# Telepresence robot for hospital wards

**Who and why**
- Hospitals whose specialists are off site at night. A distant doctor drives the robot to the bedside, looks round, and talks with patient and staff through a screen.

**Volume and maker**
- 100 a year.
- We are a mobile-equipment builder with machining, sheet metal, plastics, printing, electronics and assembly. Outside firms do castings, mouldings, springs, gears and coatings.

**Size**
- Footprint within 700 x 850 mm; height within 1,850 mm at any head angle; mass up to 120 kg.

**Driving**
- Moves in any direction without turning first; at least 0.8 m/s.
- Climbs 1:12 ramps and holds there without power.
- Crosses 20 mm floor gaps.
- Stands at a 10° lean in any direction.

**People nearby**
- Stops within 0.5 m of noticing an obstacle.
- A touch low down at creep speed stops it with under 50 N.
- A foot resting on its lower edge (200 N) does no damage.
- Gaps round the moving head follow ISO 13854: 25 mm for a finger.

**Head**
- Picture centre always 1.25 to 1.7 m above the floor.
- Turns at least 150° each way at 60°/s; looks 20° up and 45° down at 40°/s.
- Keeps its nod when power fails.

**Power and service**
- 24 V on board, rated 450 W; three hours of mixed work per charge; charges from 100-240 V mains.
- Batteries changed with the robot upright, no lift above 15 kg.
- Switched off, it can be pushed with under 50 N.

**Must fit**
- Standard 15 inch 4:3 display: 326.5 x 253.5 x 16 mm, VESA 100 (four M4).
- The hospital's 2.4 GHz network.

**Environment**
- Dry indoor floors, wiped down daily.

**Design reasoning**

## What the brief asks of the machine

At 100 kg the robot weighs 981 N. A 1:12 ramp pulls it back with 981 x sin 4.76° = 81 N. The picture must stand near 1.45 m on a base at most 700 mm wide, so tipping governs the layout: heavy things go low, light things go up.

## Design decisions

**1. Three driven balls.** Two driven wheels with a castor can't move sideways. Three omni wheels can, but they stand on small edge rollers. A 25 mm roller going sideways into a 20 mm gap drops 5 mm and meets a 53° edge. A 127 mm ball drops 0.8 mm and meets 9°. Three balls also all touch an uneven floor without suspension. They stand at the nose and the two rear corners, 527 mm and 360 mm apart.

**2. Two roller carriers on each ball.** A plain drive roller would stop the ball from rolling crosswise. Each carrier therefore holds a nearly spherical 40 mm roller that turns freely across the driven direction, with a small barrel roller filling the gap at each pole. The two carriers run a quarter turn apart, so that while one crosses a pole the other carries on its large roller. The rollers are hardened 100Cr6 and the ball is solid cast polyurethane. Four acetal guide rollers centre the ball with 0.3 mm of play.

**3. Gears, motor and brake.** One pinion between the two carrier gears turns both the same way and keeps that quarter turn between them. The ratio is 60/17 x 46/25 x 127/40 = 20.6.
- Force: 0.32 N m x 20.6 x 0.85 gives about 5.5 N m, or 87 N at the floor. In the worst direction up the ramp, the hardest-worked ball needs about 0.7 x 81 = 57 N.
- Speed: 3,000 rpm / 20.6 gives 0.97 m/s sideways, the slowest direction. Ahead the motors would allow 1.12 m/s, so the controller caps it at 0.97 m/s.
- Brake: the spring-applied 0.25 N m brake holds 0.25 x 20.6 / 0.0635 = 81 N. A switch or a hand lever releases it for pushing.

**4. Batteries low, in two blocks.** A single 25 kg battery breaks the 15 kg lifting limit. Two 12 V 38 Ah lead-acid blocks weigh 12.5 kg each and hold 912 Wh together. Lithium would save some 17 kg, but mass is not short, and the weight helps: the blocks lie between 66 and 260 mm above the floor. They leave sideways through a window in the tray wall. The upper one passes level, 9 mm above the bumper; the lower one is lifted by its own height first.

**5. A sprung deck.** A 6 mm steel deck on three rubber buffers carries torso and batteries, so floor shocks reach the electronics softened. Above it stand two storeys of bent 2 mm uprights with cross braces.

**6. Sensing before touching.** Thirty-six infrared range sensors look out through windows. Sixteen of the 28 in the skirt are dipped by 25° to see feet. Below them floats a foam bumper on six sprung posts; it trips after 3 mm and lands on the base plate at 8 mm.

**7. Pan.** The neck stands on a hollow sleeve in two 40 x 62 x 12 bearings. The cables pass through its 30 mm bore and twist over about 390 mm, which avoids slip rings. A 60 rpm gearmotor drives through an 18:72 belt, giving 90°/s and about 3 N m. An estimated 0.15 kg m² brought to that speed in 0.2 s needs 1.2 N m.

**8. Tilt.** A belt drive would need a brake to hold the nod. A single-start worm with a 4.5° lead can hold by friction. About 3.1 kg sits 90 mm before the pin (2.7 N m, estimated); two 0.64 kg counterweights at 76 mm take back 1.0 N m. That leaves 1.7 N m for a drive rated at 6 N m. The 335 rpm motor and 40 teeth give 50°/s.

**9. Head.** The display hangs on its VESA holes from a steel bracket. The cameras sit in an 18 mm strip on top; a mast would use up height and shake.

## Making it at 100 a year

- **Shells:** vacuum-formed 3 mm ABS, painted. Injection tools this large don't suit 100 sets. Forming asks for draft, so the chest and waist shells split short of their widest line. The lower skirts curve one way only and are bent from sheet.
- **Frame, tray, panels, brackets:** laser-cut and bent steel or aluminium, with pressed-in nuts where the sheet is too thin for threads.
- **Drives, pan stage, neck:** turned and milled aluminium; steel shafts; hobbed gears. The carriers' rollers are hardened, then ground.
- **Bezel, head cover, camera strip, lugs, collars:** PA12 printed in powder, which allows ribs and screw posts without tools.
- **Bumper:** self-skinning foam moulded on a rolled aluminium band.
- **Bought:** motors, bearings, belt, worm wheel, display, cameras, computer, sensors, batteries, charger.

## Assembly and service

1. Build the carriers, set them in the drive housings, then add gears and motors.
2. Bolt the drives to the base plate. Fit balls and retaining pods from below.
3. Fit posts, lower springs, bumper, discs and upper springs, then the deck with tray, panels and sensors.
4. Add the lower frame, upper skirt, service panel, waist shelf, upper frame and computer.
5. Fit the pan stage. Its belt goes on before its motor.
6. Fit the front shells and top deck, then neck and head. Their cables plug in at the waist shelf.
7. Slide in the batteries, strap them, and close the lower skirts and back shells.

For a battery change, the front lower skirt, two plugs and two straps come off. The back shells come off with the head in place.

## Check against the brief

- **Footprint:** met, 610 x 760 mm over the bumper.
- **Height:** met, 1,598 mm with the head nodded 20°, about 1,665 mm fully tilted up.
- **Mass:** met, 100 kg.
- **Any direction, 0.8 m/s:** met, 0.97 m/s.
- **1:12 ramp:** holding is met: a ball needs 57 N, and its brake has 81 N. Driving is to be tested: with the estimated rolling drag a ball needs about 0.7 x (81 + 33) = 80 N and has 87 N. The drag has to be measured; above 87 / 0.7 - 81 = 43 N it calls for stronger motors.
- **20 mm gap:** to be tested. Both rear balls in it need about 605 N x 0.16 = 97 N; they push 150 N ahead, less rolling drag.
- **10° lean:** missed. It tips at about 15° (estimated), but on a slope the brakes hold it only to about 7°. Each brake needs 0.7 x 981 x sin 10° x 0.0635 / 20.6 = 0.37 N m. Closed at full speed, all three would stop it sideways at 2 x 0.7 x 981 x sin 10° / 100 = 2.4 m/s², too near the 9.81 x tan 15° = 2.6 m/s² that lifts a ball, so the motors must slow it first; a stop with dead motors has to be tested.
- **Stop in 0.5 m:** to be tested. 0.97² / (2 x 1.5) = 0.31 m, about 0.37 m with sensor delay.
- **Touch under 50 N:** to be tested. The bumper trips after 3 mm, and the robot needs 3 mm more to stop. Springs of 1.8 mm wire would give 12 N/mm sideways and let the push reach about 75 N. Wire of 1.5 mm gives 12 x (1.5 / 1.8)⁴ = 5.8 N/mm, so the push reaches 6 x 5.8 = 35 N, plus some 4 N of rubbing: 39 N. The springs still carry 6 x (11.4 - 7.7) = 22 N of the bumper's 24 N; the posts' discs take the rest.
- **Foot on the bumper:** to be tested.
- **Finger gaps:** to be tested. All are drawn above 25 mm, the tightest by only 0.9 mm: as the head nods, the bezel's lower edge sweeps 157.1 mm below the tilt axis and passes the neck's instep at 183 - 157.1 = 25.9 mm. Paint, screw play and the printed bezel's scatter have to be added up against that; if they take more, the instep must go lower. The arms clear the neck by 26 mm. The head's back lies 70 mm from the tilt axis and passes the neck's nose at about 70 - 42 = 28 mm. The gap shrinks to about 70 - 43.5 = 26.5 mm with the head fully up, which leaves 1.5 mm for paint and the printed cover's scatter, and opens to 31 mm in a full nod. A head 6 mm deeper would leave only about 20 mm.
- **Picture height:** met, about 1.39 to 1.53 m.
- **Head motion:** met, 170° each way at 90°/s; 25° up and 50° down at 50°/s.
- **Nod held without power:** to be tested; the greased worm locks while its friction stays above tan 4.5° x cos 20° = 0.074.
- **24 V, 450 W:** met; 18.8 A through a 50 A breaker and plugs.
- **Three hours:** to be tested; 912 Wh x 0.8, for lead-acid emptied this fast, allows at most 243 W on average.
- **Mains:** met, 100-240 V charger.
- **Battery change:** met, upright, 12.5 kg a lift.
- **Pushing:** to be tested; about 33 N estimated.
- **Display and network:** met for the 2.4 GHz radio and for the panel's size, with 1.5 mm free all round in the bezel. The bracket's VESA 100 holes are centred 18 mm below the panel's middle; the display's drawing has to confirm that, or bracket and head cover must change.
- **Wiping down:** to be tested on the painted ABS.

Three weak spots remain:
- A push of about 981 x 0.104 / 1.234 = 83 N at the top deck, square to a front flank, lifts a ball, with the centre of mass estimated 25 mm ahead of the balls' middle. A wider base would cure it and lose the narrow footprint. Anti-tip feet under the front flanks must catch it instead; their reach and their height over ramps have to be worked out.
- The range sensors' beams are narrow, so a thin leg between two of them can be met at speed. Laser scanners must cover the full circle at shin height, from places still to be worked out.
- The bumper's stroke stops the robot only from a creep. Faster, it lands on the base plate with just the foam to soften the blow. Only where the scanners see a clear way may it go faster.

The model that follows lacks the stronger brakes, the feet and the scanners, and all of them hold up its release. Next:
1. Place feet and scanners; try a hard push and a thin leg.
2. Fit the brakes; try the 10° slope and full-speed stops with live and dead motors.
3. Measure finger gap and touch.

design.py (build123d, millimetres) builds the pieces and their assembly, and ends with product, the parts list, where each made piece names the folder of its shop programs. Its other words: bodies: what moves as one, the first standing still; joins: how the copies of a body hold; joints: a tree, each at 0 in the pose drawn; stops: copies that meet at the end of a range; couples: gears, screws, belts and cables; rolls: how it runs on the floor; springs: their two ends; cables: drawn only; order: each copy with the way it comes from, and how far; show: about six seconds of the product at work; along: threaded on before the wire is fixed; yearly: how many are made in a year; spec: the ratings, loads, sizes and flows of such a product; drives: what moves each axis; tools: tool points with their payload. Part 1 of 5:

FILE: design.py
"""RP-7 telepresence robot: a base on three driven balls, a torso, and a screen head that pans and tilts."""

import math
from collections import defaultdict
from functools import cache

from build123d import *


# ---- Plans: corner circles (x, y, radius) at the front and rear of one side, and the radii of the front, flank and rear bows
NOSE_Y, REAR_X, REAR_Y, PAN_Y = -330, 180, 165, -62  # ball centres, pan axis
BASE_PLAN = ((0, NOSE_Y, 99), (REAR_X, REAR_Y, 99), (None, 800, 1200))  # face of the lower skirt
TORSO_PLAN = ((91, -62, 70), (104, 128, 65), (290, 500, 700))  # at the waist seam
CAP_PLAN = ((91, -62, 103), (124, 118, 80), (323, 480, 800))  # overhangs at the back, as a grip
BROW_PLAN = ((86, -62, 96), (80, -10, 96), (300, 200, 300))
MOUND_PLAN = ((34, PAN_Y - 22, 76), (22, PAN_Y + 18, 80), (200, 130, 130))

# ---- Shells
WALL, SEAM, DRAFT, EDGE_R, GLUE, PAINT = 3, 1, 3, 5, 0.2, 0.1
BUMPER_Z0, BUMPER_Z1, BUMPER_Z2 = 40, 96, 154  # lower edge, widest line, top
BUMPER_OUT, BUMPER_TOP_OUT, BUMPER_FOOT_OUT, BUMPER_LIP = 26, -1, 12, 7  # from the skirt's face; width of the top edge
SKIRT_Z0, SKIRT_Z1, SKIRT_Z2, SKIRT_LEAN, SKIRT_SPLIT_Y, SKIRT_EDGE_R = 159, 317, 558, 14, 135, 10
WAIST_Z, CHEST_Z, WAIST_LEAN, CHEST_LEAN = 798, 1203, 6, 4
CAP_Z0, CAP_Z1, CAP_Z2, CAP_HOLE, CAP_EDGE_R = 1198, 1219, 1234, 106, 7
FACET_TOP, FACET_TIP, FACET_HALF = (-188, SKIRT_Z2, 78), (-413, 384, 2), 200  # y and z of the nose facet, and its crown over that half width
HATCH, HATCH_SCREW = ((60, 14), (60, 100), (48, 190), (24, 250)), 238  # half outline: across, down the slope
SKIRT_WINDOW, SKIRT_WINDOW_Z = (19, 37, 4), 356  # width, height, corner radius
SKIRT_WINDOW_PITCH = 63
SKIRT_WINDOWS = [26 + SKIRT_WINDOW_PITCH * k for k in range(10)] + [745] + [844 + SKIRT_WINDOW_PITCH * k for k in range(3)]  # along the wall from the nose
WAIST_WINDOW, WIDE_WINDOW, WAIST_WINDOW_Z, WAIST_WINDOWS = (21, 36, 5), (90, 34, 4), 760, (113, 178, 265)
PANE, WIDE_PANE, PANE_T, CORNER_BOW, WIDE_BOW = (28, 44, 3), (98, 42, 3), 1, 85, 290  # infrared filters behind the windows
FIXTURE_STEP = 30  # windows are routed from positions this many degrees apart
GRILLE_D, GRILLE_T, GRILLE_HOLE, GRILLE_Z, GRILLE_MESH = 175, 0.8, 156, 1052, (5, 8)  # perforation and its pitch
KNOB_X, KNOB_Y, KNOB_Z, KNOB_D, KNOB_H, KNOB_HOLE = -73, -176, 1142, 38, 15, 26
KNOB_FLAT, KNOB_SCREW_Z = 1.5, 5.5  # 6 mm D shaft and its set screw
SERVICE_WINDOW, SERVICE_Z, COLLAR_WALL = (160, 60, 8), 650, 5
GASKET_T, GASKET_GAP = 3, 2  # foam, free and squeezed
VENT, VENT_PITCH, VENT_COUNT, VENT_Z = (120, 7), 16, 5, (850, 1090)
TAB_T, TAB_W, TAB_RISE, TAB_FOOT, TAB_SCREW, TAB_NUT, TONGUE_L, TONGUE_DROP = 1.5, 20, 24, 30, 23, 16, 32, 8
SKIRT_TABS, SKIRT_SCREW_Z = (108, 385, 650, 852), 305
TORSO_TABS = {-1: (70, 224), 1: (378, 540)}  # along the front and the back shell
HATCH_TAB, SHELL_HOLE = (14, 44), 5  # for M4, with room for a formed shell's scatter

# ---- Ball drive: origin on the floor under the ball, the gears toward -y
DRIVES = {"nose": (0, NOSE_Y, 0), "right": (REAR_X, REAR_Y, 120), "left": (-REAR_X, REAR_Y, -120)}  # rear angles
BALL_R, ROLLER_R, CARRIER_X = 63.5, 20, 25
MODULE, BACKLASH, PINION_TEETH, WHEEL_TEETH, CLUSTER_TEETH, CARRIER_TEETH = 1, 0.08, 17, 60, 25, 46
CARRIER_Z = BALL_R + math.sqrt((BALL_R + ROLLER_R) ** 2 - CARRIER_X**2)
CLUSTER_Z = CARRIER_Z + math.sqrt((MODULE * (CLUSTER_TEETH + CARRIER_TEETH) / 2) ** 2 - CARRIER_X**2)
MOTOR_Z = CLUSTER_Z + MODULE * (PINION_TEETH + WHEEL_TEETH) / 2
PLATE_Z0, PLATE_Z1, PLATE_INSET = 46, 52, 9
PLATE_WINDOW = ((120, -212, 25), (190, -55, 120), (188, 22, 60), (84, 84, 90), (58, 192, 45))  # half outline, with radii
POD_R, POD_Z0, POD_SCREW_Z, WIPER_R, WIPER_T = 90, 19, 37, 69, 4
FLANGE_Z, BODY_R, BORE_R, ROOF_Z, SEAT_Z, HORN_Z, HORN_X, HORN_Y = 90, 73, 66, 108, 118, 178, 47, 30
ROOF_MOUTH, ROOF_CONE, BALL_REBATE = 37, 48.5, (5, 4)  # radii of the roof's opening, above and below; depth and height in a bearing plate
FOOT_R, FOOT_SCREW_AT, POD_SCREW_AT, FOOT_DOWEL_AT = 78, 28, 45, 62  # bolt circle, first angles
FOOT_DOWEL_HOLE = 5.1  # in the base plate; its play takes the scatter of the dowels' distance
GUIDE_R, GUIDE_L, GUIDE_PLAY, GUIDE_HALF, GUIDE_SPAN, GUIDE_Z = 10, 24, 0.3, 18, (68, 86), (56, 75, 82)
GUIDE_AT = BALL_R + GUIDE_PLAY + GUIDE_R  # the play takes 0.1 of the ball's tolerance, 0.03 of the bracket's and 20 K of warming
GUIDE_SCREWS, GUIDE_DOWEL = [(80, 10), (80, -10)], (80, 0)
END_PLATE_T, END_PLATE_HALF, END_PLATE_SCREWS, END_PLATE_DOWEL = 12, 66, ((57, 130), (57, 156)), (57, 143)
MOUNT_T, MOUNT_FOOT, MOUNT_HALF, MOUNT_R, MOUNT_SCREW_X = 10, 10, 36, 23, 30
MOTOR_D, MOTOR_L, MOTOR_PILOT, MOTOR_PCD, MOTOR_SHAFT, MOTOR_SHAFT_L = 57, 108, 20, 34, 8, 36
ENCODER_D, ENCODER_L, BRAKE_LEVER = 30, 9, (42, 3, 10)  # behind the brake; reach, thickness and width of its hand release
GEAR_FACE = HORN_Y + END_PLATE_T
MOTOR_FACE = GEAR_FACE - MOUNT_T
GEAR_AT, GEAR_W, WHEEL_AT, CLUSTER_END, GEAR_SCREW_AT, FLAT = 43, 8, 60, 72, 54.5, 0.5  # outward from the ball's centre
CLUSTER_BORE, QUENCH_R = 14, 0.6
BRIDGE_T, BRIDGE_BEND, BRIDGE_HALF, BRIDGE_Z, BRIDGE_SCREW = 4, 5, 49, 249, (62, 14)
BRIDGE_HOLES = {5.5: [(14, -21), (28, -21), (-29, -5)], 9: [(-26, 18), (26, 18)]}
BUFFER_D, BUFFER_H, SNUBBER_AT = 40, 25, (-26, -19)

# ---- Roller carrier: z along its shafts, x through the primary roller's poles
ROLLER_HALF, ROLLER_MOUTH, ROLLER_RIB, RIM_R = 16.4, 21, 0.75, 0.5
AUX_AT, AUX_HALF, AUX_PIN, AUX_PIN_L = 14, 8, 3, 20
NEEDLE_D, NEEDLE_L, NEEDLE_AT = 6.5, 6, 1.7  # HK0306, two in each auxiliary roller
NEEDLE_SEAT, AUX_PIN_SEAT = 6.48, 2.98  # press fits: ground, and cut with an undersize dowel reamer
CHEEK_IN, CHEEK_R, CHEEK_W, CHEEK_HUB = 16.7, 19.7, 16, 20.4
CHEEK_WAIST, CHEEK_GROOVE_R = 18.9, 65  # 1.1 under the rollers, of which the ball's dent takes 0.45 and its sag between them 0.15
BLOCK_Z0, BLOCK_Z1, JOURNAL_Z, JOURNAL_D = 21, 29, 31, 10
CHEEK_SCREW_Z, CHEEK_SCREW_X = (BLOCK_Z0 + BLOCK_Z1) / 2, CHEEK_R - 0.4

# ---- Bumper suspension
POSTS, POST_INSET, POST_D, POST_STEM, POST_FOOT, POST_TOP, BUMPER_FLOAT = (222, 530, 980), 38, 38, 8, 73, 105, 8  # the rear pair
POST_SCREWS = [(0, -11), (0, 11)]
BAND_IN, BAND_T, BAND_Z = BUMPER_FLOAT - PLATE_INSET, 4, (PLATE_Z0, 116)  # it lands on the base plate's edge
DISC_D, DISC_T, DISC_PLAY, SPRING_POST = 36, 3, 0.8, (40, 10)  # the disc in each lug's fork, and the play under it; length and stud of the spacer that clamps it
LUG_Z0, LUG_Z1, LUG_W, LUG_SEAT, LUG_HEEL = 97, 116, 40, 3, 81
SPRING_D, SPRING_WIRE, SPRING_COILS, SPRING_FREE, SPIGOT_H = 32, 1.5, 4, 52, 3
SPIGOT_R, SPRING_TOP = SPRING_D / 2 - SPRING_WIRE - 0.2, POST_TOP + DISC_T + SPRING_POST[0]
SPRING_ENDS = {"Carrying spring": (POST_FOOT, LUG_Z0 + LUG_SEAT), "Bumper spring": (SPRING_TOP, LUG_Z1 - LUG_SEAT)}  # heights on the post and on the lug
LUG_HOLE, LUG_FACE, LUG_FLANGE, LUG_SCREWS = POST_STEM + 2 * BUMPER_FLOAT + 2, POST_INSET + BAND_IN, 8, [(-12, 89), (12, 89)]
FLAG_Y, FLAG_D, SETTING = 32, 6, 2  # a push of half the flag trips the sensor; slots set both this far each way
BUMP_SENSOR, BUMP_SCREWS = (38, 10, 8), [(-12, 0), (12, 0)]
OPTO, OPTO_EYE, OPTO_GAP = (12, 24, 8), 14, 2  # home sensor, from its screw to its eye, from there to the flag

# ---- Underside
ANCHORS, ANCHOR, ANCHOR_PITCH = ((75, -258, -35), (192, 57, 0), (76, 187, 90)), (36, 10, 10), 23  # loom anchors of the right side: x, y, turn
PLATE_HOLES, PLATE_HOLE_D = [(108, -280), (232, 60)], 12
PLATE_SPARES = [(19, -221), (38, -231), (122, 76), (78, 150)]  # spare M4 threads for cable clips
CHAIN_AT, CHAIN_LINK, CHAIN_WIRE, CHAIN_HANGING, CHAIN_LYING = (66, -226), (19, 8), 1.6, (0, 15), 2  # leans of the links that hang; links on the floor
BOND_AT = (0, 205)  # the lead that joins the sprung deck to the base plate and its chain
TRAY_DRAINS, TRAY_DRAIN_D, TRAY_SLOT = (42, 42), 5, (18, 5)
TRAY_SLOTS = [(x, side * y) for x in (-6, 6) for y in (88, 110) for side in (1, -1)]  # cut, not lanced

# ---- Frame
SHEET, DECK_T, DECK_Z = 2, 4, BRIDGE_Z + BUFFER_H
MAIN_DECK_T, MAIN_DECK_BEND = 6, 8  # it carries torso and batteries between the three buffers
DECK_TOP = DECK_Z + MAIN_DECK_T
DECK_TAB_OUT = -WALL - 0.1 - TAB_T
DECK_WAYS, DECK_WAY = [(-60, -235), (60, -235), (0, 140)], 70  # cable holes
TRAY_HALF, TRAY_Y, TRAY_Z, TRAY_LIP = 144, (-195, 70), 66, 26
FLOOR, FLOOR_T = ((128, -187, 8), (170, -92, 10), (170, 24, 10), (116, 61, 8), (24, 61, 5), (24, 108, 5)), 3  # half outline; it passes the base plate's window
TRAY_MID = sum(TRAY_Y) / 2
TRAY_HOLES, TRAY_HOLE_D = [(x, y) for x in (-88, 88) for y in (-78, 0, 78)] + [(0, -39), (0, 39)], 50
TRAY_SCREWS = [(x, y) for x in (-161, 161) for y in (-115, -85, 10, 45)]
FLOOR_SCREWS = [(x, y) for x, y in TRAY_SCREWS if FLOOR[1][1] < y < FLOOR[2][1]]
FLOOR_SPARES, FLOOR_SPARE_D = [(131, 37), (39, 84), (39, 102)], 3.5  # small holes, in fours about the floor's middle
BATTERY, BATTERY_LEDGE, BATTERY_GRIP, BATTERY_PLAY = (280, 184, 97), (42, 40), (18, 84, 26), 1  # front-terminal block on its side; the step for its poles; the grip in each end
POLE_D, POLE_H, POLE_PITCH, POLE_FUSE_H, BOOT_WALL = 16, 8, 42, 12, 2
BATTERY_WAY, BATTERY_WAY_Z = (196, 188, 12), (TRAY_Z + DECK_Z) / 2  # in each tray wall; the blocks pass it level, over the bumper
BATTERY_POST_D, BATTERY_POST_X, BATTERY_STOP, BATTERY_STOP_X = 12, {-1: 116, 1: 62}, (16, 12), 70  # posts before and behind the blocks, stops over them
PAD = (96, 32, 6)  # sponge at each end of the blocks; the straps squeeze it by a third
PACK_SOCKET, PACK_SOCKETS, PACK_PLUG_L, PACK_NOSE, PACK_SCREWS, PACK_POLE = (37, 48, 16), [(-112, 188), (-112, 242)], 33, (30, 14, 10), [(-9.5, 0), (9.5, 0)], 8  # Anderson SB50
STRAP_W, STRAP_LIP, STRAP_Z = 40, 8, TRAY_Z + BATTERY[2]
MAIN_BREAKER_Y, MAIN_BREAKER_CUTOUT, MAIN_BREAKER_DEPTH = 90, (19.5, 32), 40
PANEL_Z, PANEL_LIP, PANEL_SCREW, PANEL_SCREW_Z = (90, 270), 20, 16, (110, BATTERY_WAY_Z, 230)
TRAY_LOOM_Z = DECK_Z - 6.5
UPRIGHT_X, UPRIGHT_Y, UPRIGHT_H, UPRIGHT_LIP, UPRIGHT_SCREW = 130, (-70, 105), 435, 18, (115, 48)
UPRIGHT_MID = sum(UPRIGHT_Y) / 2
UPRIGHT_FOOT, UPRIGHT_HOLES, UPRIGHT_HOLE_D, PLUG_WINDOW = 24, (240, 350), 90, (104, 84, 12)  # the computer's plugs stand out through the window
UPRIGHT_TAPS = (90, 250, 350, 390)  # heights of the clinch nuts in its side flanges
BRACE_AT, BRACE_PITCH, BRACE_BAR = {"lower": 270, "upper": 170}, 160, 20  # height of its middle in each storey, between its screws, width of its bars
SHELF_Z = DECK_TOP + UPRIGHT_H
SHELF_TOP = SHELF_Z + SHEET
TOP_Z = SHELF_TOP + UPRIGHT_H
TOP_FACE = TOP_Z + DECK_T
RAIL_T, RAIL_EDGES, RAIL_SCREWS, SHELF_FACE, WIDE_SENSORS = 1.5, (-47, -65), (148, 560, 930), -18, 24
SENSOR, SENSOR_PITCH, SENSOR_EAR = (13, 29.5, 13.5), 37, 1.5  # Sharp GP2Y0A21
SENSOR_TAB_W, SENSOR_TAB_END, EAR_BACK, EAR_SCREW_Z = 17, 5, 30, 296  # a bracket stands this far behind its window, on a screw below the upper skirt's edge
SENSOR_AIMS, SENSOR_DIP, DIPPED_WINDOWS = (4, 15, 20), 25, (0, 1, 2, 4, 6, 8, 10, 12)  # the first three of a side look this far from ahead; windows count from the nose
DIP_BACK, DIP_CRANK, DIP_HEEL = 42, 40, 38  # a dipped sensor's distance from its window; lean of its bracket's crank, and how far below the sensor that ends
BAFFLE_Y, BAFFLE_SCREWS, SPEAKER_D, SPEAKER_HOLE, SPEAKER_PCD, SPEAKER_RIM = -138, [(-40, -122), (40, -122)], 165, 142, 155, 4
SPEAKER_SEAL, SEAL_Z = (178, 190), GRILLE_Z - 5  # diameters of collar and gasket; set low, so that the collar clears the speaker as the chest is hooked in
SERVICE_Y, SERVICE_HALF, STOP_X, START_X, SWITCH_X, INLET_X, EARTH_X = 146, 92, 0, -34, -62, 50, 76
START_Y, START_DEPTH = 13, 15  # the start button lies this far above the panel's middle, the brake release as far below; depth of both
SHELF_WAY, SHELF_WAY_Y = (160, 138, 15), 21
LOOM_X, LOOM_CUTOUT, LOOM_Z = (-30, 0, 30), (22, 10), (-14, 18)  # connectors for screen, cameras and tilt; their plugs pass the pan sleeve
CHARGER, CHARGER_AT, CONVERTER, CONVERTER_AT = (150, 110, 70), (0, 8), (160, 90, 40), (0, -140)
CLAMP, CLAMP_AT, CONTACTOR, CONTACTOR_AT, BREAKER, BREAKER_AT = (100, 50, 22), (102, 195), (50, 50, 46), (0, 190), (44, 32, 30), (0, 122)
UNIT_EAR, UNIT_FOOT = 8, 2

# ---- Computer and boards
BOX, BOX_T, BOX_Z = (200, 240, 120), 1.5, SHELF_TOP + sum(UPRIGHT_TAPS[:2]) / 2
BOX_SCREWS = [(x, z) for x in (-UPRIGHT_SCREW[0], UPRIGHT_SCREW[0]) for z in (-80, 80)]
BOX_VENT, BOX_WAY = (5, 8, 16, 5), 36  # hole, pitch, columns, rows; cable hole
PCB_T, STANDOFF_L = 1.6, 10
MAIN_BOARD, MAIN_HOLES, CARD, CARD_SCREW = (180, 190), [(x, y) for x in (-82, 82) for y in (-87, 87)], (150, 85), 98
CARDS, CARD_WINDOW, CARD_PORT, CARD_PORT_AT = [-68 + 20.32 * k for k in range(3)], (12, 64, 1), (7, 9, 31), (5, 54)  # PCI slot pitch; a DE-15 is the largest port
CARD_PLUGS, PLUG_NOSE = {"Antenna plug": (25, 9, 9), "Camera plug": (32, 11, 16), "Screen plug": (45, 16, 34)}, (5, 6)  # RP-SMA, IEEE 1394, DE-15: length, height, width
DISK, DISK_AT, DISK_HOLES = (100, 70, 10), (40, 62), [(x, y) for x in (-38.3, 38.3) for y in (-30.9, 30.9)]  # 2.5 inch drive, SFF-8201
FAN, FAN_T, FAN_PITCH, FAN_AT = 60, 15, 50, (0, -45)
MOTION_BOARD, MOTION_AT = (200, 170), (-33, 177)
MOTION_HOLES = [(x, y) for x in (-94, 0, 94) for y in (-79, 79)] + [(0, 10), (95, -24)]
MOTION_PLUGS = {"J1": (85, 13), "J2": (-15, 71), "J3": (76, 44), "J4": (10, -51), "J5": (40, -51), "J6": (70, -51), "J7": (78, 69), "J8": (78, 58),
                "J9": (-36, -43), "J10": (-54, -43), "J11": (-72, -43), "J12": (93, 46), "J13": (93, 32), "J14": (-90, 54), "J15": (-90, 28),
                "J16": (-90, 2), "J17": (-90, -24), "J18": (-17, -41), "J19": (-45, 71), "J20": (74, 27), "J22": (12, 69), "J23": (26, 69), "J24": (-90, -62),
                "J25": (-45, -57), "J26": (9, -66), "J27": (39, -66), "J28": (69, -66)}
AUDIO_PLUGS = {"J1": (-34, 24), "J2": (-12, 24), "J3": (18, 24), "J4": (36, 24), "J5": (-32, -26)}
AUDIO_BOARD, AUDIO_AT = (110, 70), (0, 58)
AUDIO_HOLES = [(x, y) for x in (-50, 50) for y in (-30, 30)]
ANTENNA_AT = (-70, 100)

# ---- Pan stage
PAN_BODY, PAN_FLANGE, PAN_FLANGE_T, PAN_PILOT, PAN_PCD, PAN_Z0, PAN_Z1 = 74, 102, 8, 72, 88, TOP_Z + 1, 1218
SLEEVE_D, SLEEVE_BORE, SLEEVE_FLANGE, SLEEVE_Z = 40, 30, 100, (1126, 1226, 1237)
TABLE_D, TABLE_T, TABLE_SCREWS, NECK_SCREWS = 196, 4, [(x, y) for x in (-38, 38) for y in (-18, 18)], [(x, y) for x in (-21, 21) for y in (-11, 11)]
BELT_PITCH, BELT_W, BELT_LENGTH, BELT_CORD, PULLEY_TEETH, SPROCKET_TEETH, BELT_CENTRES = 5, 9, 425, 0.57, 72, 18, 89.5  # HTD 425-5M-9
GROOVE_R, GROOVE_DEPTH, PULLEY_RIM, PULLEY_W, PULLEY_SCREW_Z, SPROCKET_HUB = 1.7, 2.1, 2, 11, 18, 18
PAN_STOP_R, PAN_STOP_D, HOME_MARK = 41, 6, 6.5  # two pins meet 171 degrees to each side
PAN_MOTOR, PAN_MOTOR_Z, PAN_BRACKET, PAN_BRACKET_SCREWS = (36, 100), 1120, (48, 46), [(x, y) for x in (-62, 62) for y in (-12, 12)]
GEARMOTOR_PILOT, GEARMOTOR_PCD, GEARMOTOR_SHAFT = 16, 26, 6
CAP_POST_R, GRIP_POSTS, PAN_RANGE = 82, [(-115, 125), (115, 125)], 170

# ---- Neck and head: origin where the two axes cross
TILT_Z, TILT_POSE, TILT_UP, TILT_DOWN = 1446, 20, 25, 50
NECK_HALF, NECK_WALL, NECK_SOLE, NECK_THREAD = 29, 4, 14, 15.5
NECK_FOOT = SLEEVE_Z[2] + TABLE_T - TILT_Z
NECK_INSTEP = -183  # a finger's gap under the sweep of the bezel's lower edge
NECK = ((-36, NECK_FOOT, 0), (50, NECK_FOOT, 0), (142, -130, 30), (26, 70, 16), (-69, 7, 40), (94, -130, 20),
        (34, NECK_INSTEP, 30), (-15, NECK_INSTEP, 20), (-36, -193, 8))  # side view, with radii
NECK_BOSSES, NECK_DOWELS, NECK_WAY = [(-19, 32), (36, -73), (117, -139), (48, -198)], [(-25, -198), (62, -95)], (20, -44)
NECK_MOUTH, NECK_RUN = (26, 28), [(0, -196), (35, -192), (68, -169)]  # the cables' opening in the sole, and their way under the instep
WORM_MODULE, WORM_D, WORM_TEETH, WORM_LEAN, WORM_HALF, WORM_WHEEL_W, WORM_WHEEL_R, WORM_PLAY = 1.25, 16, 40, 29, 11, 10, 27, 0.12
WORM_ANGLE = math.degrees(math.asin(WORM_MODULE / WORM_D))
WORM_LEAD = math.pi * WORM_MODULE / math.cos(math.radians(WORM_ANGLE))
WORM_CENTRES = (WORM_D + WORM_TEETH * WORM_LEAD / math.pi) / 2
WORM_SHOULDER, WORM_END, WORM_SCREW_Z = 23, 42, 36
CASE_HALF, CASE_SIDE, CASE_Z, CASE_GAP, CASE_PLATE = 15, 23, (-29, 46), 21, 4
CASE_SCREWS, CASE_FEET = [(x, y) for x in (-10, 10) for y in (-18.5, 18.5)], [(x, z) for x in (-8, 8) for z in (-13, 13)]
TILT_MOTOR, TILT_HOME = (32, 82), (-OPTO_EYE, -22)
VANE_R, VANE_HUB, VANE_X, VANE_EDGES = 26, 22, (8, 15, 18), (-150, -110)  # its back, its face and its hub's end; angles from +y with the head upright
TILT_STOP_R, TILT_STOP_D, TILT_OVERRUN = 21, 8, 2
LOOM_HOLE, LOOM_BORE = 22, 17  # in neck and head; the head's crimp plugs are 16 x 5 at most
PIN_D, PIN_COLLAR, PIN_SEAT, PIN_CROSS = 12, 15, 21, 13
FINGER_GAP = 26  # between the neck and the arms that sweep past it; ISO 13854 asks for 25
ARM_X, ARM_T, ARM_H, ARM_SPAN, ARM_SCREWS = NECK_HALF + FINGER_GAP, 10, 32, (-53, 96), [(-44, -9), (-44, 9)]
WEIGHT_D, WEIGHT_T, WEIGHT_Y, WEIGHT_SCREWS, WEIGHT_WEB = 60, 30, 76, (-12, 12), 16
SCREEN, SCREEN_Z, PANEL, PANEL_PLAY = (304, 228), 38, (326.5, 253.5, 16), 1.5  # standard 15 inch XGA outline
SCREEN_BOARD = ((-124, -76), 12, (20, 100))  # its VGA board, with a side-entry socket below
HEAD_W, HEAD_Z, HEAD_R, HEAD_Y = 365, (-115, 173), 16, (-110, -84, -70)  # y of the face, the seam and the back, which stays 26 off the neck's front at any tilt
HEAD_BACK = (250, 190)
HEAD_SCREWS = [(x, z) for x in (-173, 173) for z in (-97, 29, 155)]
VESA = [(x, z) for x in (-50, 50) for z in (-30, 70)]  # VESA 100
BRACKET_T, BRACKET_BEND, HEAD_WAY = 3, 4, (-88, -8)
CAMERA_POD, CAMERAS, CAMERA, MICROPHONE_X, MICROPHONE_D, POD_SCREWS, POD_WEB = (160, 31, 18), (-45, 12), (13, 18), 50, 10, (-72, 72), 6.5

# ---- Standard parts
PITCH = {3: 0.5, 4: 0.7, 5: 0.8, 6: 1, 8: 1.25}
CLEAR = {3: 3.4, 4: 4.5, 5: 5.5, 6: 6.6, 8: 9}
CAP_HEAD, HEX_KEY, SUNK_HEAD = {3: 5.5, 4: 7, 5: 8.5, 6: 10, 8: 13}, {3: 2.5, 4: 3, 5: 4, 6: 5, 8: 6}, 2.24
BEARINGS = {688: (8, 16, 5), 6000: (10, 26, 8), 6800: (10, 19, 5), 6900: (10, 22, 6), 6901: (12, 24, 6), 6908: (40, 62, 12)}
CLINCH_HOLE, CLINCH_BODY = {3: 4.2, 4: 5.4, 6: 8.7}, {3: (6.3, 1.5), 4: (7.9, 2), 6: (11, 4)}
STANDOFF_HOLE, TAPPING_HOLE, SPACER_THREAD = 4.2, 2.3, 12
SEAT, PRESS, SLIP = 0.01, 0.04, 0.04  # on a diameter: tight or loose at a bearing's ring, over in a press fit, under in a hub
TIGHT_ON_SHAFT = (6000, 6900)  # only the ring that turns against the load is pressed, and the other slides; all bearings have C3 clearance
SEATS = {number: outside + (SEAT if number in TIGHT_ON_SHAFT else -SEAT) for number, (_, outside, _) in BEARINGS.items()}  # housing bores, H7 or M7
JOURNALS = {number: bore + (SEAT if number in TIGHT_ON_SHAFT else -SEAT) for number, (bore, _, _) in BEARINGS.items()}  # shafts, m5 or g6


# ---------------------------------------------------------------- drawing aids
def sin(degrees):
    return math.sin(math.radians(degrees))


def cos(degrees):
    return math.cos(math.radians(degrees))


def tan(degrees):
    return math.tan(math.radians(degrees))


def ring(radius, count, start=0, x=0, y=0):
    return [(x + radius * cos(start + 360 * k / count), y + radius * sin(start + 360 * k / count)) for k in range(count)]


def both(points):
    """The points and their mirror images across x = 0."""
    return [(side * x, y) for x, y in points for side in (1, -1)]


def symmetric(half):
    """A closed outline from its right half."""
    return [*half, *((-x, *rest) for x, *rest in reversed(half))]


@cache
def plan_arcs(plan):
    """The tangent arcs of a plan, anticlockwise from the front: centre, radius, first and last normal angle."""
    front, rear, (front_bow, flank, rear_bow) = plan
    left = lambda c: (-c[0], c[1], c[2])
    circles, bows = [front, rear, left(rear), left(front)], [flank, rear_bow, flank, front_bow]
    if not front_bow:
        circles, bows = circles[:3], bows[:3]
    chain = []
    for a, b, bow in zip(circles, circles[1:] + circles[:1], bows):
        span = Vector(b[:2]) - Vector(a[:2])
        along = ((bow - a[2]) ** 2 - (bow - b[2]) ** 2 + span.length**2) / (2 * span.length)
        way = span.normalized()
        chain += [(Vector(a[:2]), a[2]), (Vector(a[:2]) + way * along + Vector(-way.Y, way.X) * math.sqrt((bow - a[2]) ** 2 - along**2), bow)]
    chain = chain[-1:] + chain[:-1] if front_bow else chain
    normals = [(c - d) * (1 if r < s else -1) for (c, r), (d, s) in zip(chain, chain[1:] + chain[:1])]
    ends = [(math.degrees(math.atan2(n.Y, n.X)) + 90) % 360 - 90 for n in normals]
    return [(c, r, a, b) for (c, r), a, b in zip(chain, [ends[-1] - 360] + ends, ends)]


def outline(plan, grow=0, z=0):
    """The plan as a face at height z, grown outward all round."""
    arcs = [Edge.make_circle(r + grow, Plane((c.X, c.Y, z)), a, b) for c, r, a, b in plan_arcs(plan)]
    return Face(Wire(arcs))


def station(plan, run, grow=0, z=0, measured=None):
    """A frame on the plan, run mm from the front (negative: to the left): x along the wall, y up, z outward."""
    rest, measured = abs(run), grow if measured is None else measured
    for c, r, a, b in plan_arcs(plan):
        a = max(a, -90)
        angle = a + math.degrees(rest / (r + measured))
        if angle <= b:
            side = math.copysign(1, run)
            out = Vector(side * cos(angle), sin(angle))
            return Plane(Vector(side * c.X, c.Y, z) + out * (r + grow), (-out.Y, out.X, 0), out)
        rest -= math.radians(b - a) * (r + measured)


def heading_of(frame):
    return math.degrees(math.atan2(frame.z_dir.Y, frame.z_dir.X))


def spot(frame):
    return frame.origin.X, frame.origin.Y


def indexed(frame):
    """The frame turned to the nearest position of the trimming fixture."""
    angle = FIXTURE_STEP * round(heading_of(frame) / FIXTURE_STEP)
    return Plane(frame.origin, (-sin(angle), cos(angle), 0), (cos(angle), sin(angle), 0))


def window(frame, size, reach=14):
    with BuildSketch(frame) as opening:
        RectangleRounded(*size)
    extrude(opening.sketch, reach, both=True, mode=Mode.SUBTRACT)


def at_height(shape, z):
    return [e for e in shape.edges() if all(abs((e @ t).Z - z) < 0.01 for t in (0, 0.3, 0.5, 1))]


UP, DOWN, LEFT, RIGHT, FRONT, BACK = (Vector(v) for v in ((0, 0, 1), (0, 0, -1), (-1, 0, 0), (1, 0, 0), (0, -1, 0), (0, 1, 0)))
STANDING = (Align.CENTER, Align.CENTER, Align.MIN)


def level(points, z):
    return [(x, y, z) for x, y in points]


def upright(points, y):
    return [(x, y, z) for x, z in points]


def sideways(points, x):
    return [(x, y, z) for y, z in points]


def moved(points, by):
    return [(x + by[0], y + by[1]) for x, y in points]


def on(frame, *points):
    return [(frame * Pos(point)).position for point in points]


def corners(x, y):
    return both([(x, y), (x, -y)])


def facing(point, way):
    """A place at the point whose z runs that way."""
    return Plane(point, z_dir=way).location


def block(x, y, z, mode=Mode.ADD):
    """A box between limits; a single number stands for that much to each side."""
    spans = [sorted(v) if isinstance(v, tuple) else (-v, v) for v in (x, y, z)]
    with Locations(tuple(sum(span) / 2 for span in spans)):
        Box(*(high - low for low, high in spans), mode=mode)


def boss(points, way, d, height, mode=Mode.ADD):
    with Locations(*[facing(point, way) for point in points]):
        Cylinder(d / 2, height, align=STANDING, mode=mode)


def drill(points, way, d, depth, sink=0):
    """Holes in a face that looks that way, with a 90 degree countersink of diameter sink."""
    boss(points, -way, d, depth, Mode.SUBTRACT)
    if sink:
        with Locations(*[facing(Vector(point) + way * 0.5, -way) for point in points]):
            Cone(sink / 2 + 0.5, d / 2 - 0.2, (sink - d) / 2 + 0.7, align=STANDING, mode=Mode.SUBTRACT)


def sunk(points, way, size, depth):
    drill(points, way, CLEAR[size], depth, SUNK_HEAD * size)


def tap(points, way, size, depth):
    """Blind threads, drilled three pitches deeper."""
    drill(points, way, size, depth)
    drill(points, way, round(size - PITCH[size], 1), depth + 3 * PITCH[size])


def lathe(*profile):
    """Revolves a profile of (radius, z) about z; a third number makes the way to that point an arc."""
    with BuildSketch(Plane.XZ) as section:
        with BuildLine():
            for a, b in zip(profile, profile[1:] + profile[:1]):
                RadiusArc(a[:2], b[:2], b[2]) if len(b) > 2 else Line(a[:2], b)
        make_face()
    revolve(section.sketch, Axis.Z)


def rounded(points, plane=Plane.XY):
    """A sketch through (x, y, corner radius)."""
    with BuildSketch(plane) as shape:
        Polygon(*[p[:2] for p in points], align=None)
        for x, y, radius in points:
            if radius:
                fillet(shape.vertices().sort_by_distance((x, y, 0))[0], radius)
    return shape.sketch


def fold(base, at, heading, width, angle, length, t=SHEET, radius=None):
    """Bends a flange on to a sheet that lies on the plane base, from the point at toward heading; a positive angle folds up.
    Gives the flange's own plane, with y outward from the end of the bend."""
    radius = radius or t
    root = base.location * Pos(*at) * Rot(0, 0, heading - 90)
    pivot = radius + t if angle > 0 else -radius
    with BuildSketch(Plane(root * Pos(0, 0, t / 2) * Rot(90, 0, 0))) as section:
        Rectangle(width, t)
    revolve(section.sketch, Axis((root * Pos(0, 0, pivot)).position, Plane(root).x_dir * angle), abs(angle))
    leg = Plane(root * Pos(0, 0, pivot) * Rot(angle, 0, 0) * Pos(0, 0, -pivot))
    with Locations(leg):
        Box(width, length, t, align=(Align.CENTER, Align.MIN, Align.MIN))
    return leg


def teeth(count, z=0, module=MODULE, backlash=BACKLASH, helix=0, turn=0):
    """A sketch of involute teeth of 20 degrees, one of them on the x axis."""
    pitch_r, pressure = module * count / 2 / cos(helix), math.atan(tan(20) / cos(helix))
    base_r, root_r, tip_r = pitch_r * math.cos(pressure), pitch_r - 1.25 * module, pitch_r + module
    involute = lambda angle: math.tan(angle) - angle

    def point(r, k, side):
        half = math.pi / 2 / count - backlash / 2 / pitch_r + involute(pressure) - involute(math.acos(min(base_r / r, 1)))
        angle = math.radians(turn) + 2 * math.pi * k / count + side * half
        return Vector(r * math.cos(angle), r * math.sin(angle), z)

    start, edges = max(base_r, root_r), []
    for k in range(count):
        for side in (-1, 1):
            edges.append(Edge.make_three_point_arc(*(point(r, k, side) for r in (start, pitch_r, tip_r))))
            if start > root_r:
                edges.append(Edge.make_line(point(root_r, k, side), point(start, k, side)))
        edges += [Edge.make_line(point(tip_r, k, -1), point(tip_r, k, 1)), Edge.make_line(point(root_r, k, 1), point(root_r, k + 1, -1))]
    return Face(Wire(edges))


# ---------------------------------------------------------------- shells
def skirt_grow(z):
    return -(z - SKIRT_Z1) * tan(SKIRT_LEAN)


def torso_grow(z):
    return (WAIST_Z - z) * tan(WAIST_LEAN) if z < WAIST_Z else (z - WAIST_Z) * tan(CHEST_LEAN)


FACET_SLOPE = math.degrees(math.atan2(FACET_TOP[1] - FACET_TIP[1], FACET_TOP[0] - FACET_TIP[0]))
FACET = Plane((0, *FACET_TOP[:2]), (-1, 0, 0), (0, -sin(FACET_SLOPE), cos(FACET_SLOPE)))  # y runs down the slope
# Front and back shell each stop short of the plan's widest line, for draft; the back one moves up to close the gap.
BACK_SHIFT = -2 * TORSO_PLAN[2][1] * sin(DRAFT)
SPLIT_Y = plan_arcs(TORSO_PLAN)[2][0].Y + BACK_SHIFT / 2
HALF_PLAN = {-1: TORSO_PLAN, 1: (*((x, y + BACK_SHIFT, r) for x, y, r in TORSO_PLAN[:2]), TORSO_PLAN[2])}
FRAME_PLAN = (TORSO_PLAN[0], *HALF_PLAN[1][1:])
WAIST_SPAN, CHEST_SPAN = (SKIRT_Z2 + SEAM, WAIST_Z - SEAM / 2), (WAIST_Z + SEAM / 2, CHEST_Z)
SKIRT_FIXINGS = [station(BASE_PLAN, side * run, 0, SKIRT_SCREW_Z) for run in SKIRT_TABS for side in (1, -1)]
CAP_POSTS = ring(CAP_POST_R, 4, 0, 0, PAN_Y)
SKIRT_EYES = [station(BASE_PLAN, side * run, skirt_grow(SKIRT_WINDOW_Z), SKIRT_WINDOW_Z) for side in (1, -1) for run in SKIRT_WINDOWS]
WAIST_EYES = [station(TORSO_PLAN, side * run, torso_grow(WAIST_WINDOW_Z), WAIST_WINDOW_Z) for side in (1, -1) for run in WAIST_WINDOWS]
WIDE_EYE = station(TORSO_PLAN, 0, torso_grow(WAIST_WINDOW_Z), WAIST_WINDOW_Z)


def bumper_arc(z, out):
    """Three points of the bumper's arc from its widest line to height z, as (outward, up)."""
    rise, fall = z - BUMPER_Z1, BUMPER_OUT - out
    turn = 2 * math.degrees(math.atan(fall / abs(rise))) - DRAFT
    radius = abs(rise) / (sin(turn) - sin(DRAFT))
    centre = (BUMPER_OUT - radius * cos(DRAFT), BUMPER_Z1 - math.copysign(radius * sin(DRAFT), rise))
    return [(centre[0] + math.sqrt(radius**2 - (h - centre[1]) ** 2), h) for h in (BUMPER_Z1 + rise * k / 2 for k in range(3))]


def make_bumper_cushion():
    """One ring of self-skinning urethane foam, moulded over the band."""
    upper, lower, outside = bumper_arc(BUMPER_Z2, BUMPER_TOP_OUT), bumper_arc(BUMPER_Z0, BUMPER_FOOT_OUT), BAND_IN + BAND_T
    with BuildPart() as cushion:
        for centre, radius, first, last in plan_arcs(BASE_PLAN):
            way = Vector(cos(first), sin(first))
            with BuildSketch(Plane(centre + way * radius, way, (way.Y, -way.X, 0))):
                with BuildLine():
                    ThreePointArc(*upper)
                    Polyline(upper[2], (BUMPER_TOP_OUT - BUMPER_LIP, BUMPER_Z2), (BAND_IN, BAND_Z[1]), (outside, BAND_Z[1]), (outside, BAND_Z[0]), (outside + 0.5, BUMPER_Z0), lower[2])
                    ThreePointArc(*lower)
                make_face()
            revolve(axis=Axis(centre, (0, 0, 1)), revolution_arc=last - first)
    return cushion.part


def make_bumper_band():
    """The cushion's carrier: a rolled hoop, butt-welded at the back."""
    with BuildPart() as band:
        for grow, mode in ((BAND_IN + BAND_T, Mode.ADD), (BAND_IN, Mode.SUBTRACT)):
            extrude(outline(BASE_PLAN, grow, BAND_Z[0]), BAND_Z[1] - BAND_Z[0], dir=UP, mode=mode)
        with Locations(*POST_FRAMES):
            drill(sideways(LUG_SCREWS, LUG_FACE + BAND_T), RIGHT, 4, 2 * BAND_T)
    return band.part


def facet_cut(inset=0):
    """The room above the nose facet, which is flat at its tip and crowned at the top."""
    with BuildPart() as cut:
        for z in (FACET_TIP[1] - 2, FACET_TOP[1] + 5):
            share = (z - FACET_TIP[1]) / (FACET_TOP[1] - FACET_TIP[1])
            y, _, crown = (tip + (top - tip) * share for tip, top in zip(FACET_TIP, FACET_TOP))
            x, back = FACET_HALF, y + crown
            with BuildSketch(Plane.XY.offset(z - inset / cos(FACET_SLOPE + 2))):
                with BuildLine():
                    ThreePointArc((-x, back), (0, y), (x, back))
                    Polyline((x, back), (x, -500), (-x, -500), (-x, back))
                make_face()
        loft(ruled=True)
    return cut.part


@cache
def skirt_form(inset=0, below=0):
    """The upper skirt as a solid: a leaning wall, less the nose facet. With an inset, the room inside it."""
    z0, z1 = SKIRT_Z1 - below, SKIRT_Z2 - inset
    with BuildPart() as form:
        loft([outline(BASE_PLAN, skirt_grow(z) - inset / cos(SKIRT_LEAN), z) for z in (z0, z1)], ruled=True)
        add(facet_cut(inset), mode=Mode.SUBTRACT)
        facet = form.faces().sort_by_distance(FACET.from_local_coords((0, HATCH[1][1], 0)))[0]
        fillet([e for e in form.edges() if e in facet.edges() or e in at_height(form, z1)], SKIRT_EDGE_R - inset)
    return form.part


def hatch_sketch(grow=0):
    with BuildSketch(FACET) as shield:
        Polygon(*symmetric(HATCH), align=None)
        fillet([v for v in shield.vertices() if HATCH[0][1] < v.Y < HATCH[-1][1]], 250)
        fillet(shield.vertices().group_by(Axis.Y)[-1], 22)
        fillet(shield.vertices().group_by(Axis.Y)[0], 6)
        if grow:
            offset(amount=grow)
    return shield.sketch


@cache
def skirt_skin():
    with BuildPart() as skin:
        add(skirt_form())
        add(skirt_form(WALL, 1), mode=Mode.SUBTRACT)
    return skin.part


def skirt_opening():
    return outline(FRAME_PLAN, torso_grow(SKIRT_Z2) - 4 * WALL, SKIRT_Z2)


def make_upper_skirt():
    with BuildPart() as skirt:
        add(skirt_skin())
        extrude(skirt_opening(), WALL + 1, both=True, mode=Mode.SUBTRACT)
        extrude(hatch_sketch(SEAM), 14, both=True, mode=Mode.SUBTRACT)
        for eye in SKIRT_EYES:
            window(indexed(eye), SKIRT_WINDOW)
    return skirt.part


def make_hatch():
    with BuildPart() as hatch:
        add(skirt_skin())
        extrude(hatch_sketch(), 14, both=True, mode=Mode.INTERSECT)
        with Locations(FACET), Locations((0, HATCH_SCREW)):
            Hole(CLEAR[4] / 2)
    return hatch.part


def torso_form(z0, z1, side, inset=0, past=0):
    """The waist or the chest as a solid. With an inset, the room inside it, which runs past both ends."""
    rate = (torso_grow(z1) - torso_grow(z0)) / (z1 - z0)
    with BuildPart() as form:
        loft([outline(HALF_PLAN[side], torso_grow(z0) + rate * (z - z0) - inset, z) for z in (z0 - past, z1 + past)], ruled=True)
    return form.part


def torso_half(z0, z1, side):
    with BuildPart() as half:
        add(torso_form(z0, z1, side))
        add(torso_form(z0, z1, side, WALL, 1), mode=Mode.SUBTRACT)
        split(bisect_by=Plane((0, SPLIT_Y + side * SEAM / 2, 0), z_dir=(0, side, 0)))
    return half.part


def make_waist_front():
    with BuildPart() as shell:
        add(torso_half(*WAIST_SPAN, -1))
        window(WIDE_EYE, WIDE_WINDOW)
        for eye in WAIST_EYES:
            window(indexed(eye), WAIST_WINDOW)
    return shell.part


def back_shell(span, z):
    """A service cover: it comes off with four screws, and the head stays on."""
    with BuildPart() as shell:
        add(torso_half(*span, 1))
        for fixing in back_fixings(z):
            drill([fixing.origin], fixing.z_dir, SHELL_HOLE, 2 * WALL)
    return shell.part


def make_waist_back():
    with BuildPart() as shell:
        add(back_shell(WAIST_SPAN, SHELF_TOP))
        window(Plane((0, 160, SERVICE_Z), (-1, 0, 0), (0, 1, 0)), SERVICE_WINDOW, 40)
    return shell.part


def service_frame(y):
    """A sketch of the rim round the service window."""
    wide, high, radius = SERVICE_WINDOW
    with BuildSketch(Plane((0, y, SERVICE_Z), LEFT, BACK)) as frame:
        RectangleRounded(wide + 2 * COLLAR_WALL, high + 2 * COLLAR_WALL, radius + COLLAR_WALL)
        RectangleRounded(wide, high, radius, mode=Mode.SUBTRACT)
    return frame.sketch


def make_service_collar():
    """Bonded behind the service window."""
    with BuildPart() as collar:
        extrude(service_frame(SERVICE_Y + GASKET_GAP), 40, dir=BACK)
        add(torso_form(*WAIST_SPAN, 1, WALL + GLUE), mode=Mode.INTERSECT)
    return collar.part


def make_service_gasket():
    with BuildPart() as gasket:
        extrude(service_frame(SERVICE_Y), GASKET_T, dir=BACK)
    return gasket.part


def pane(size, bow=0):
    """Grey acrylic that passes infrared, bonded behind a window. Origin: the middle of its face, z outward."""
    with BuildPart() as glass:
        with BuildSketch():
            RectangleRounded(*size)
        extrude(amount=-10 if bow else -PANE_T)
        if bow:
            with BuildSketch(Plane.XZ), Locations((0, -bow - 0.01)):
                Circle(bow)
                Circle(bow - PANE_T, mode=Mode.SUBTRACT)
            extrude(amount=size[1], both=True, mode=Mode.INTERSECT)
    return glass.part


def make_flat_pane():
    return pane(PANE)


def make_corner_pane():
    return pane(PANE, CORNER_BOW)


def make_wide_pane():
    return pane(WIDE_PANE, WIDE_BOW)


def make_chest_front():
    with BuildPart() as shell:
        add(torso_half(*CHEST_SPAN, -1))
        with BuildSketch(Plane.XZ):
            with Locations((0, GRILLE_Z)):
                Circle(GRILLE_HOLE / 2)
            with Locations((KNOB_X, KNOB_Z)):
                Circle(KNOB_HOLE / 2)
        extrude(amount=250, mode=Mode.SUBTRACT)
    return shell.part


def speaker_ring(y):
    """A sketch of the seal round the speaker."""
    with BuildSketch(Plane((0, y, SEAL_Z), RIGHT, FRONT)) as seal:
        Circle(SPEAKER_SEAL[1] / 2)
        Circle(SPEAKER_SEAL[0] / 2, mode=Mode.SUBTRACT)
    return seal.sketch


def make_speaker_collar():
    """Bonded behind the grille."""
    with BuildPart() as collar:
        extrude(speaker_ring(BAFFLE_Y - GASKET_GAP), 40, dir=FRONT)
        add(torso_form(*CHEST_SPAN, -1, WALL + GLUE), mode=Mode.INTERSECT)
    return collar.part


def make_speaker_gasket():
    with BuildPart() as gasket:
        extrude(speaker_ring(BAFFLE_Y), GASKET_T, dir=FRONT)
    return gasket.part


def vent_sketch():
    with BuildSketch(Plane.XZ) as vents:
        with Locations(*[(0, z) for z in VENT_Z]), GridLocations(0, VENT_PITCH, 1, VENT_COUNT):
            SlotOverall(*VENT)
    return vents.sketch


def make_chest_back():
    with BuildPart() as shell:
        add(back_shell(CHEST_SPAN, TOP_FACE))
        extrude(vent_sketch(), -250, mode=Mode.SUBTRACT)
    return shell.part


def cap_form(inset=0, below=0):
    """The top deck as a solid: a rim with a rounded edge, and the brow that rises to the neck."""
    with BuildPart() as form:
        loft([outline(CAP_PLAN, -inset - (z - CAP_Z0) * tan(DRAFT), z) for z in (CAP_Z0 - below, CAP_Z1 - inset)], ruled=True)
        fillet(at_height(form, CAP_Z1 - inset), CAP_EDGE_R - inset)
        loft([outline(BROW_PLAN, -inset / 3, CAP_Z1 - inset), outline(MOUND_PLAN, -inset / 3, CAP_Z2 - inset)], ruled=True)
    return form.part


def make_top_deck():
    with BuildPart() as deck:
        add(cap_form())
        add(cap_form(WALL, 1), mode=Mode.SUBTRACT)
        drill([(0, PAN_Y, CAP_Z2)], UP, CAP_HOLE, WALL)
        drill(level(CAP_POSTS, CAP_Z2), UP, CLEAR[3], WALL)
        drill(level(GRIP_POSTS, CAP_Z1), UP, SHELL_HOLE, WALL)
    return deck.part


def lower_skirt(side):
    with BuildPart() as skirt:
        extrude(outline(BASE_PLAN, 0, SKIRT_Z0), SKIRT_Z1 - SEAM - SKIRT_Z0, dir=UP)
        extrude(outline(BASE_PLAN, -WALL, SKIRT_Z0), SKIRT_Z1, dir=UP, mode=Mode.SUBTRACT)
        split(bisect_by=Plane((0, SKIRT_SPLIT_Y + side * SEAM / 2, 0), z_dir=(0, side, 0)))
        for fixing in SKIRT_FIXINGS:
            drill([fixing.origin], fixing.z_dir, SHELL_HOLE, 2 * WALL)
    return skirt.part


def make_lower_skirt_front():
    return lower_skirt(-1)


def make_lower_skirt_back():
    return lower_skirt(1)


def make_skirt_tab():
    """Bonded inside the upper skirt; hangs down between the lower skirt and the deck. Origin: its screw hole, z inward."""
    with BuildPart() as tab:
        knee = SKIRT_Z1 - SKIRT_SCREW_Z - 2 * TAB_T * tan(SKIRT_LEAN / 2) - 0.3
        block(TAB_W / 2, (-9, knee), (0, TAB_T))
        fold(Plane.XY, (0, knee), 90, TAB_W, SKIRT_LEAN, 16, TAB_T)
        drill([(0, 0, 0)], DOWN, SHELL_HOLE, TAB_T)
    return tab.part

def torso_tab(angle):
    """Screwed to the frame; bonded inside a front shell, or with a clinch nut for a back one. Origin: its heel, y outward."""
    with BuildPart() as tab:
        heel = -2 * TAB_T * tan(angle / 2)
        block(TAB_W / 2, (-TAB_FOOT, heel), (0, TAB_T))
        leg = fold(Plane.XY, (0, heel), 90, TAB_W, angle, TAB_RISE, TAB_T)
        drill([leg.y_dir * TAB_NUT], -leg.z_dir, CLINCH_HOLE[4], TAB_T)
        drill([(0, -TAB_SCREW, 0)], DOWN, CLEAR[4], TAB_T)
    return tab.part


def make_waist_tab():
    return torso_tab(90 + WAIST_LEAN)


def make_chest_tab():
    return torso_tab(90 - CHEST_LEAN)


def make_tongue():  # bonded behind one shell's edge, it tucks behind the next
    with BuildPart() as tongue:
        with BuildSketch():
            RectangleRounded(TAB_W, TONGUE_L, 3)
        extrude(amount=TAB_T)
    return tongue.part


def make_hatch_tab():
    with BuildPart() as tab:
        with BuildSketch():
            with Locations((0, HATCH_TAB[1] / 2 - 8)):
                RectangleRounded(*HATCH_TAB, 3)
            Circle(CLINCH_HOLE[4] / 2, mode=Mode.SUBTRACT)
        extrude(amount=SHEET)
    return tab.part


GRILLE_BOW = TORSO_PLAN[2][0] + torso_grow(GRILLE_Z) + 2


def grille_mesh():
    mesh = [(GRILLE_MESH[1] * (i + j % 2 / 2), GRILLE_MESH[1] * j * sin(60)) for i in range(-12, 13) for j in range(-12, 13)]
    return [point for point in mesh if math.hypot(*point) < SPEAKER_HOLE / 2]


def make_grille():
    """Perforated sheet, rolled to the chest's bow. Origin: the middle of its back, z outward."""
    with BuildPart() as grille:
        with BuildSketch(Plane.XZ), Locations((0, -GRILLE_BOW)):
            Circle(GRILLE_BOW + GRILLE_T)
            Circle(GRILLE_BOW, mode=Mode.SUBTRACT)
        extrude(amount=GRILLE_D, both=True)
        Cylinder(GRILLE_D / 2, 60, mode=Mode.INTERSECT)
        axis = Pos(0, 0, -GRILLE_BOW)
        with Locations(*[axis * Rot(0, math.degrees(x / GRILLE_BOW), 0) * Pos(0, y, GRILLE_BOW) for x, y in grille_mesh()]):
            Cylinder(GRILLE_MESH[0] / 2, 4, mode=Mode.SUBTRACT)
    return grille.part


def make_knob():
    with BuildPart() as knob:
        with BuildSketch():
            Circle(KNOB_D / 2)
            with Locations(Rot(0, 0, 100) * Pos(KNOB_D / 2 - 3, 0)):
                Circle(8)  # pointer
        extrude(amount=KNOB_H)
        fillet(knob.edges().group_by(Axis.Z)[-1], 2.5)
        drill([(0, 0, 0)], DOWN, 6.3, KNOB_H - 4)
        for d, start in ((CLEAR[3], 0), (4, KNOB_FLAT + 4), (5.5, KNOB_FLAT + 8)):  # for the set screw and its insert
            boss([(0, -start, KNOB_SCREW_Z)], FRONT, d, KNOB_D, Mode.SUBTRACT)
    return knob.part


# ---------------------------------------------------------------- ball drive
def ball_radius(z, gap=0):
    return math.sqrt((BALL_R + gap) ** 2 - (z - BALL_R) ** 2)


def make_ball():  # cast urethane of 60 Shore D, which the rollers dent by 0.3 to 0.45; solid, without a core
    with BuildPart() as ball:
        Sphere(BALL_R)
    return ball.part


def make_pod():
    """The domed retainer under the base plate, with a seat for the wiper."""
    seat, gap = PLATE_Z0 - WIPER_T, GUIDE_PLAY + 0.2
    mouth = ball_radius(POD_Z0 + 1, gap)
    with BuildPart() as pod:
        lathe((mouth, POD_Z0), (56, POD_Z0), (POD_R, PLATE_Z0 - 5, -42), (POD_R, PLATE_Z0), (WIPER_R, PLATE_Z0), (WIPER_R, seat),
              (ball_radius(seat, gap), seat), (mouth, POD_Z0 + 1, BALL_R + gap))
        screws = ring(FOOT_R, 4, POD_SCREW_AT)
        drill(level(screws, POD_Z0), DOWN, 9, POD_SCREW_Z - POD_Z0)
        drill(level(screws, POD_Z0), DOWN, CLEAR[4], PLATE_Z0)
    return pod.part


def make_wiper():
    with BuildPart() as wiper:
        with BuildSketch():
            Circle(WIPER_R + 0.3)
            Circle(round(ball_radius(PLATE_Z0 - WIPER_T)), mode=Mode.SUBTRACT)
        extrude(amount=WIPER_T)
    return wiper.part


def housing_blank():
    with BuildPart() as blank:
        lathe((BORE_R + 1, PLATE_Z1), (POD_R, PLATE_Z1), (POD_R, FLANGE_Z - 1), (POD_R - 1, FLANGE_Z), (BODY_R, FLANGE_Z), (BODY_R, HORN_Z),
              (ROOF_MOUTH, HORN_Z), (ROOF_MOUTH, SEAT_Z - 1), (ROOF_CONE, ROOF_Z), (BORE_R, ROOF_Z), (BORE_R, PLATE_Z1 + 1))
    return blank.part


def make_drive_housing():
    """A cup over the ball: four feet between the guide brackets, and two horns for the bearing plates and the bridge.
    Its roof reaches in under the plates, so that the gears' grease stays off the ball."""
    with BuildPart() as housing:
        add(housing_blank())
        block(HORN_X, POD_R, (SEAT_Z, HORN_Z), Mode.SUBTRACT)
        for side in (1, -1):
            block(POD_R, (side * HORN_Y, side * POD_R), (SEAT_Z, HORN_Z), Mode.SUBTRACT)
            tap(upright(both(END_PLATE_SCREWS), side * HORN_Y), BACK * side, 5, 11)
            drill(upright(both([END_PLATE_DOWEL]), side * HORN_Y), BACK * side, 4, 8, 4.8)
        with PolarLocations(0, 2, angular_range=180):
            block(POD_R + 1, GUIDE_HALF + 0.1, (PLATE_Z1, GUIDE_Z[2]), Mode.SUBTRACT)
        with PolarLocations(0, 4):
            drill(level(GUIDE_SCREWS, FLANGE_Z), UP, CLEAR[4], FLANGE_Z - GUIDE_Z[2])
            drill([(*GUIDE_DOWEL, GUIDE_Z[2])], DOWN, 4.05, FLANGE_Z - GUIDE_Z[2], 4.8)
        tap(level(corners(*BRIDGE_SCREW), HORN_Z), UP, 5, 11)
        tap(level(ring(FOOT_R, 4, FOOT_SCREW_AT), PLATE_Z1), DOWN, 6, 16)
        drill(level(ring(FOOT_R, 2, FOOT_DOWEL_AT), PLATE_Z1), DOWN, 5, 11, 5.8)
    return housing.part


def make_guide_bracket():
    with BuildPart() as bracket:
        block(GUIDE_SPAN, GUIDE_HALF, GUIDE_Z[::2])
        block(GUIDE_SPAN, GUIDE_L / 2 + 0.2, GUIDE_Z[:2], Mode.SUBTRACT)
        drill([(GUIDE_AT, GUIDE_HALF, BALL_R)], BACK, 5, 2 * GUIDE_HALF, 5.8)
        drill(level(GUIDE_SCREWS, GUIDE_Z[2]), UP, 4, GUIDE_Z[2] - GUIDE_Z[1])
        drill([(*GUIDE_DOWEL, GUIDE_Z[2])], UP, 4, GUIDE_Z[2] - GUIDE_Z[1], 4.8)
    return bracket.part


def make_guide_roller():
    with BuildPart() as roller:
        lathe((2.55, -GUIDE_L / 2), (GUIDE_R - 1, -GUIDE_L / 2), (GUIDE_R - 1, GUIDE_L / 2, -(GUIDE_L**2 / 8 + 0.5)), (2.55, GUIDE_L / 2))
    return roller.part


def round_rims(roller, half):
    """Rounds the edges on which the ball passes from one roller to the next."""
    fillet([max(at_height(roller, side * half), key=lambda edge: edge.length) for side in (1, -1)], RIM_R)


def make_primary_roller():
    """A sphere without its poles, on two 6800 bearings."""
    rim, seat, step = math.sqrt(ROLLER_R**2 - ROLLER_HALF**2), SEATS[6800] / 2, ROLLER_RIB + BEARINGS[6800][2]
    half = [(ROLLER_MOUTH / 2, ROLLER_HALF), (ROLLER_MOUTH / 2, step), (seat + 0.4, step), (seat, step - 0.4), (seat, ROLLER_RIB), (seat - 1.5, ROLLER_RIB)]
    with BuildPart() as roller:
        lathe((rim, -ROLLER_HALF), (rim, ROLLER_HALF, -ROLLER_R), *half, *[(r, -z) for r, z in reversed(half)])
        round_rims(roller, ROLLER_HALF)
    return roller.part


def make_auxiliary_roller():
    """A barrel that carries the sphere's outline across a pole, on two needle bearings."""
    end, bore = math.sqrt(ROLLER_R**2 - AUX_HALF**2) - AUX_AT, NEEDLE_SEAT / 2
    with BuildPart() as roller:
        lathe((bore, -AUX_HALF), (end, -AUX_HALF), (end, AUX_HALF, -ROLLER_R), (bore, AUX_HALF))
        round_rims(roller, AUX_HALF)
    return roller.part


CHEEK_GROOVE_HALF = math.sqrt(CHEEK_GROOVE_R**2 - (CHEEK_GROOVE_R - CHEEK_R + CHEEK_WAIST) ** 2)


def cheek_back():
    """The room that a cheek may fill as it turns: a cylinder with a groove for the ball."""
    r = CHEEK_R - 0.01
    with BuildPart() as room:
        lathe((0, -BLOCK_Z1), (r, -BLOCK_Z1), (r, -CHEEK_GROOVE_HALF), (r, CHEEK_GROOVE_HALF, CHEEK_GROOVE_R), (r, BLOCK_Z1), (0, BLOCK_Z1))
    return room.part
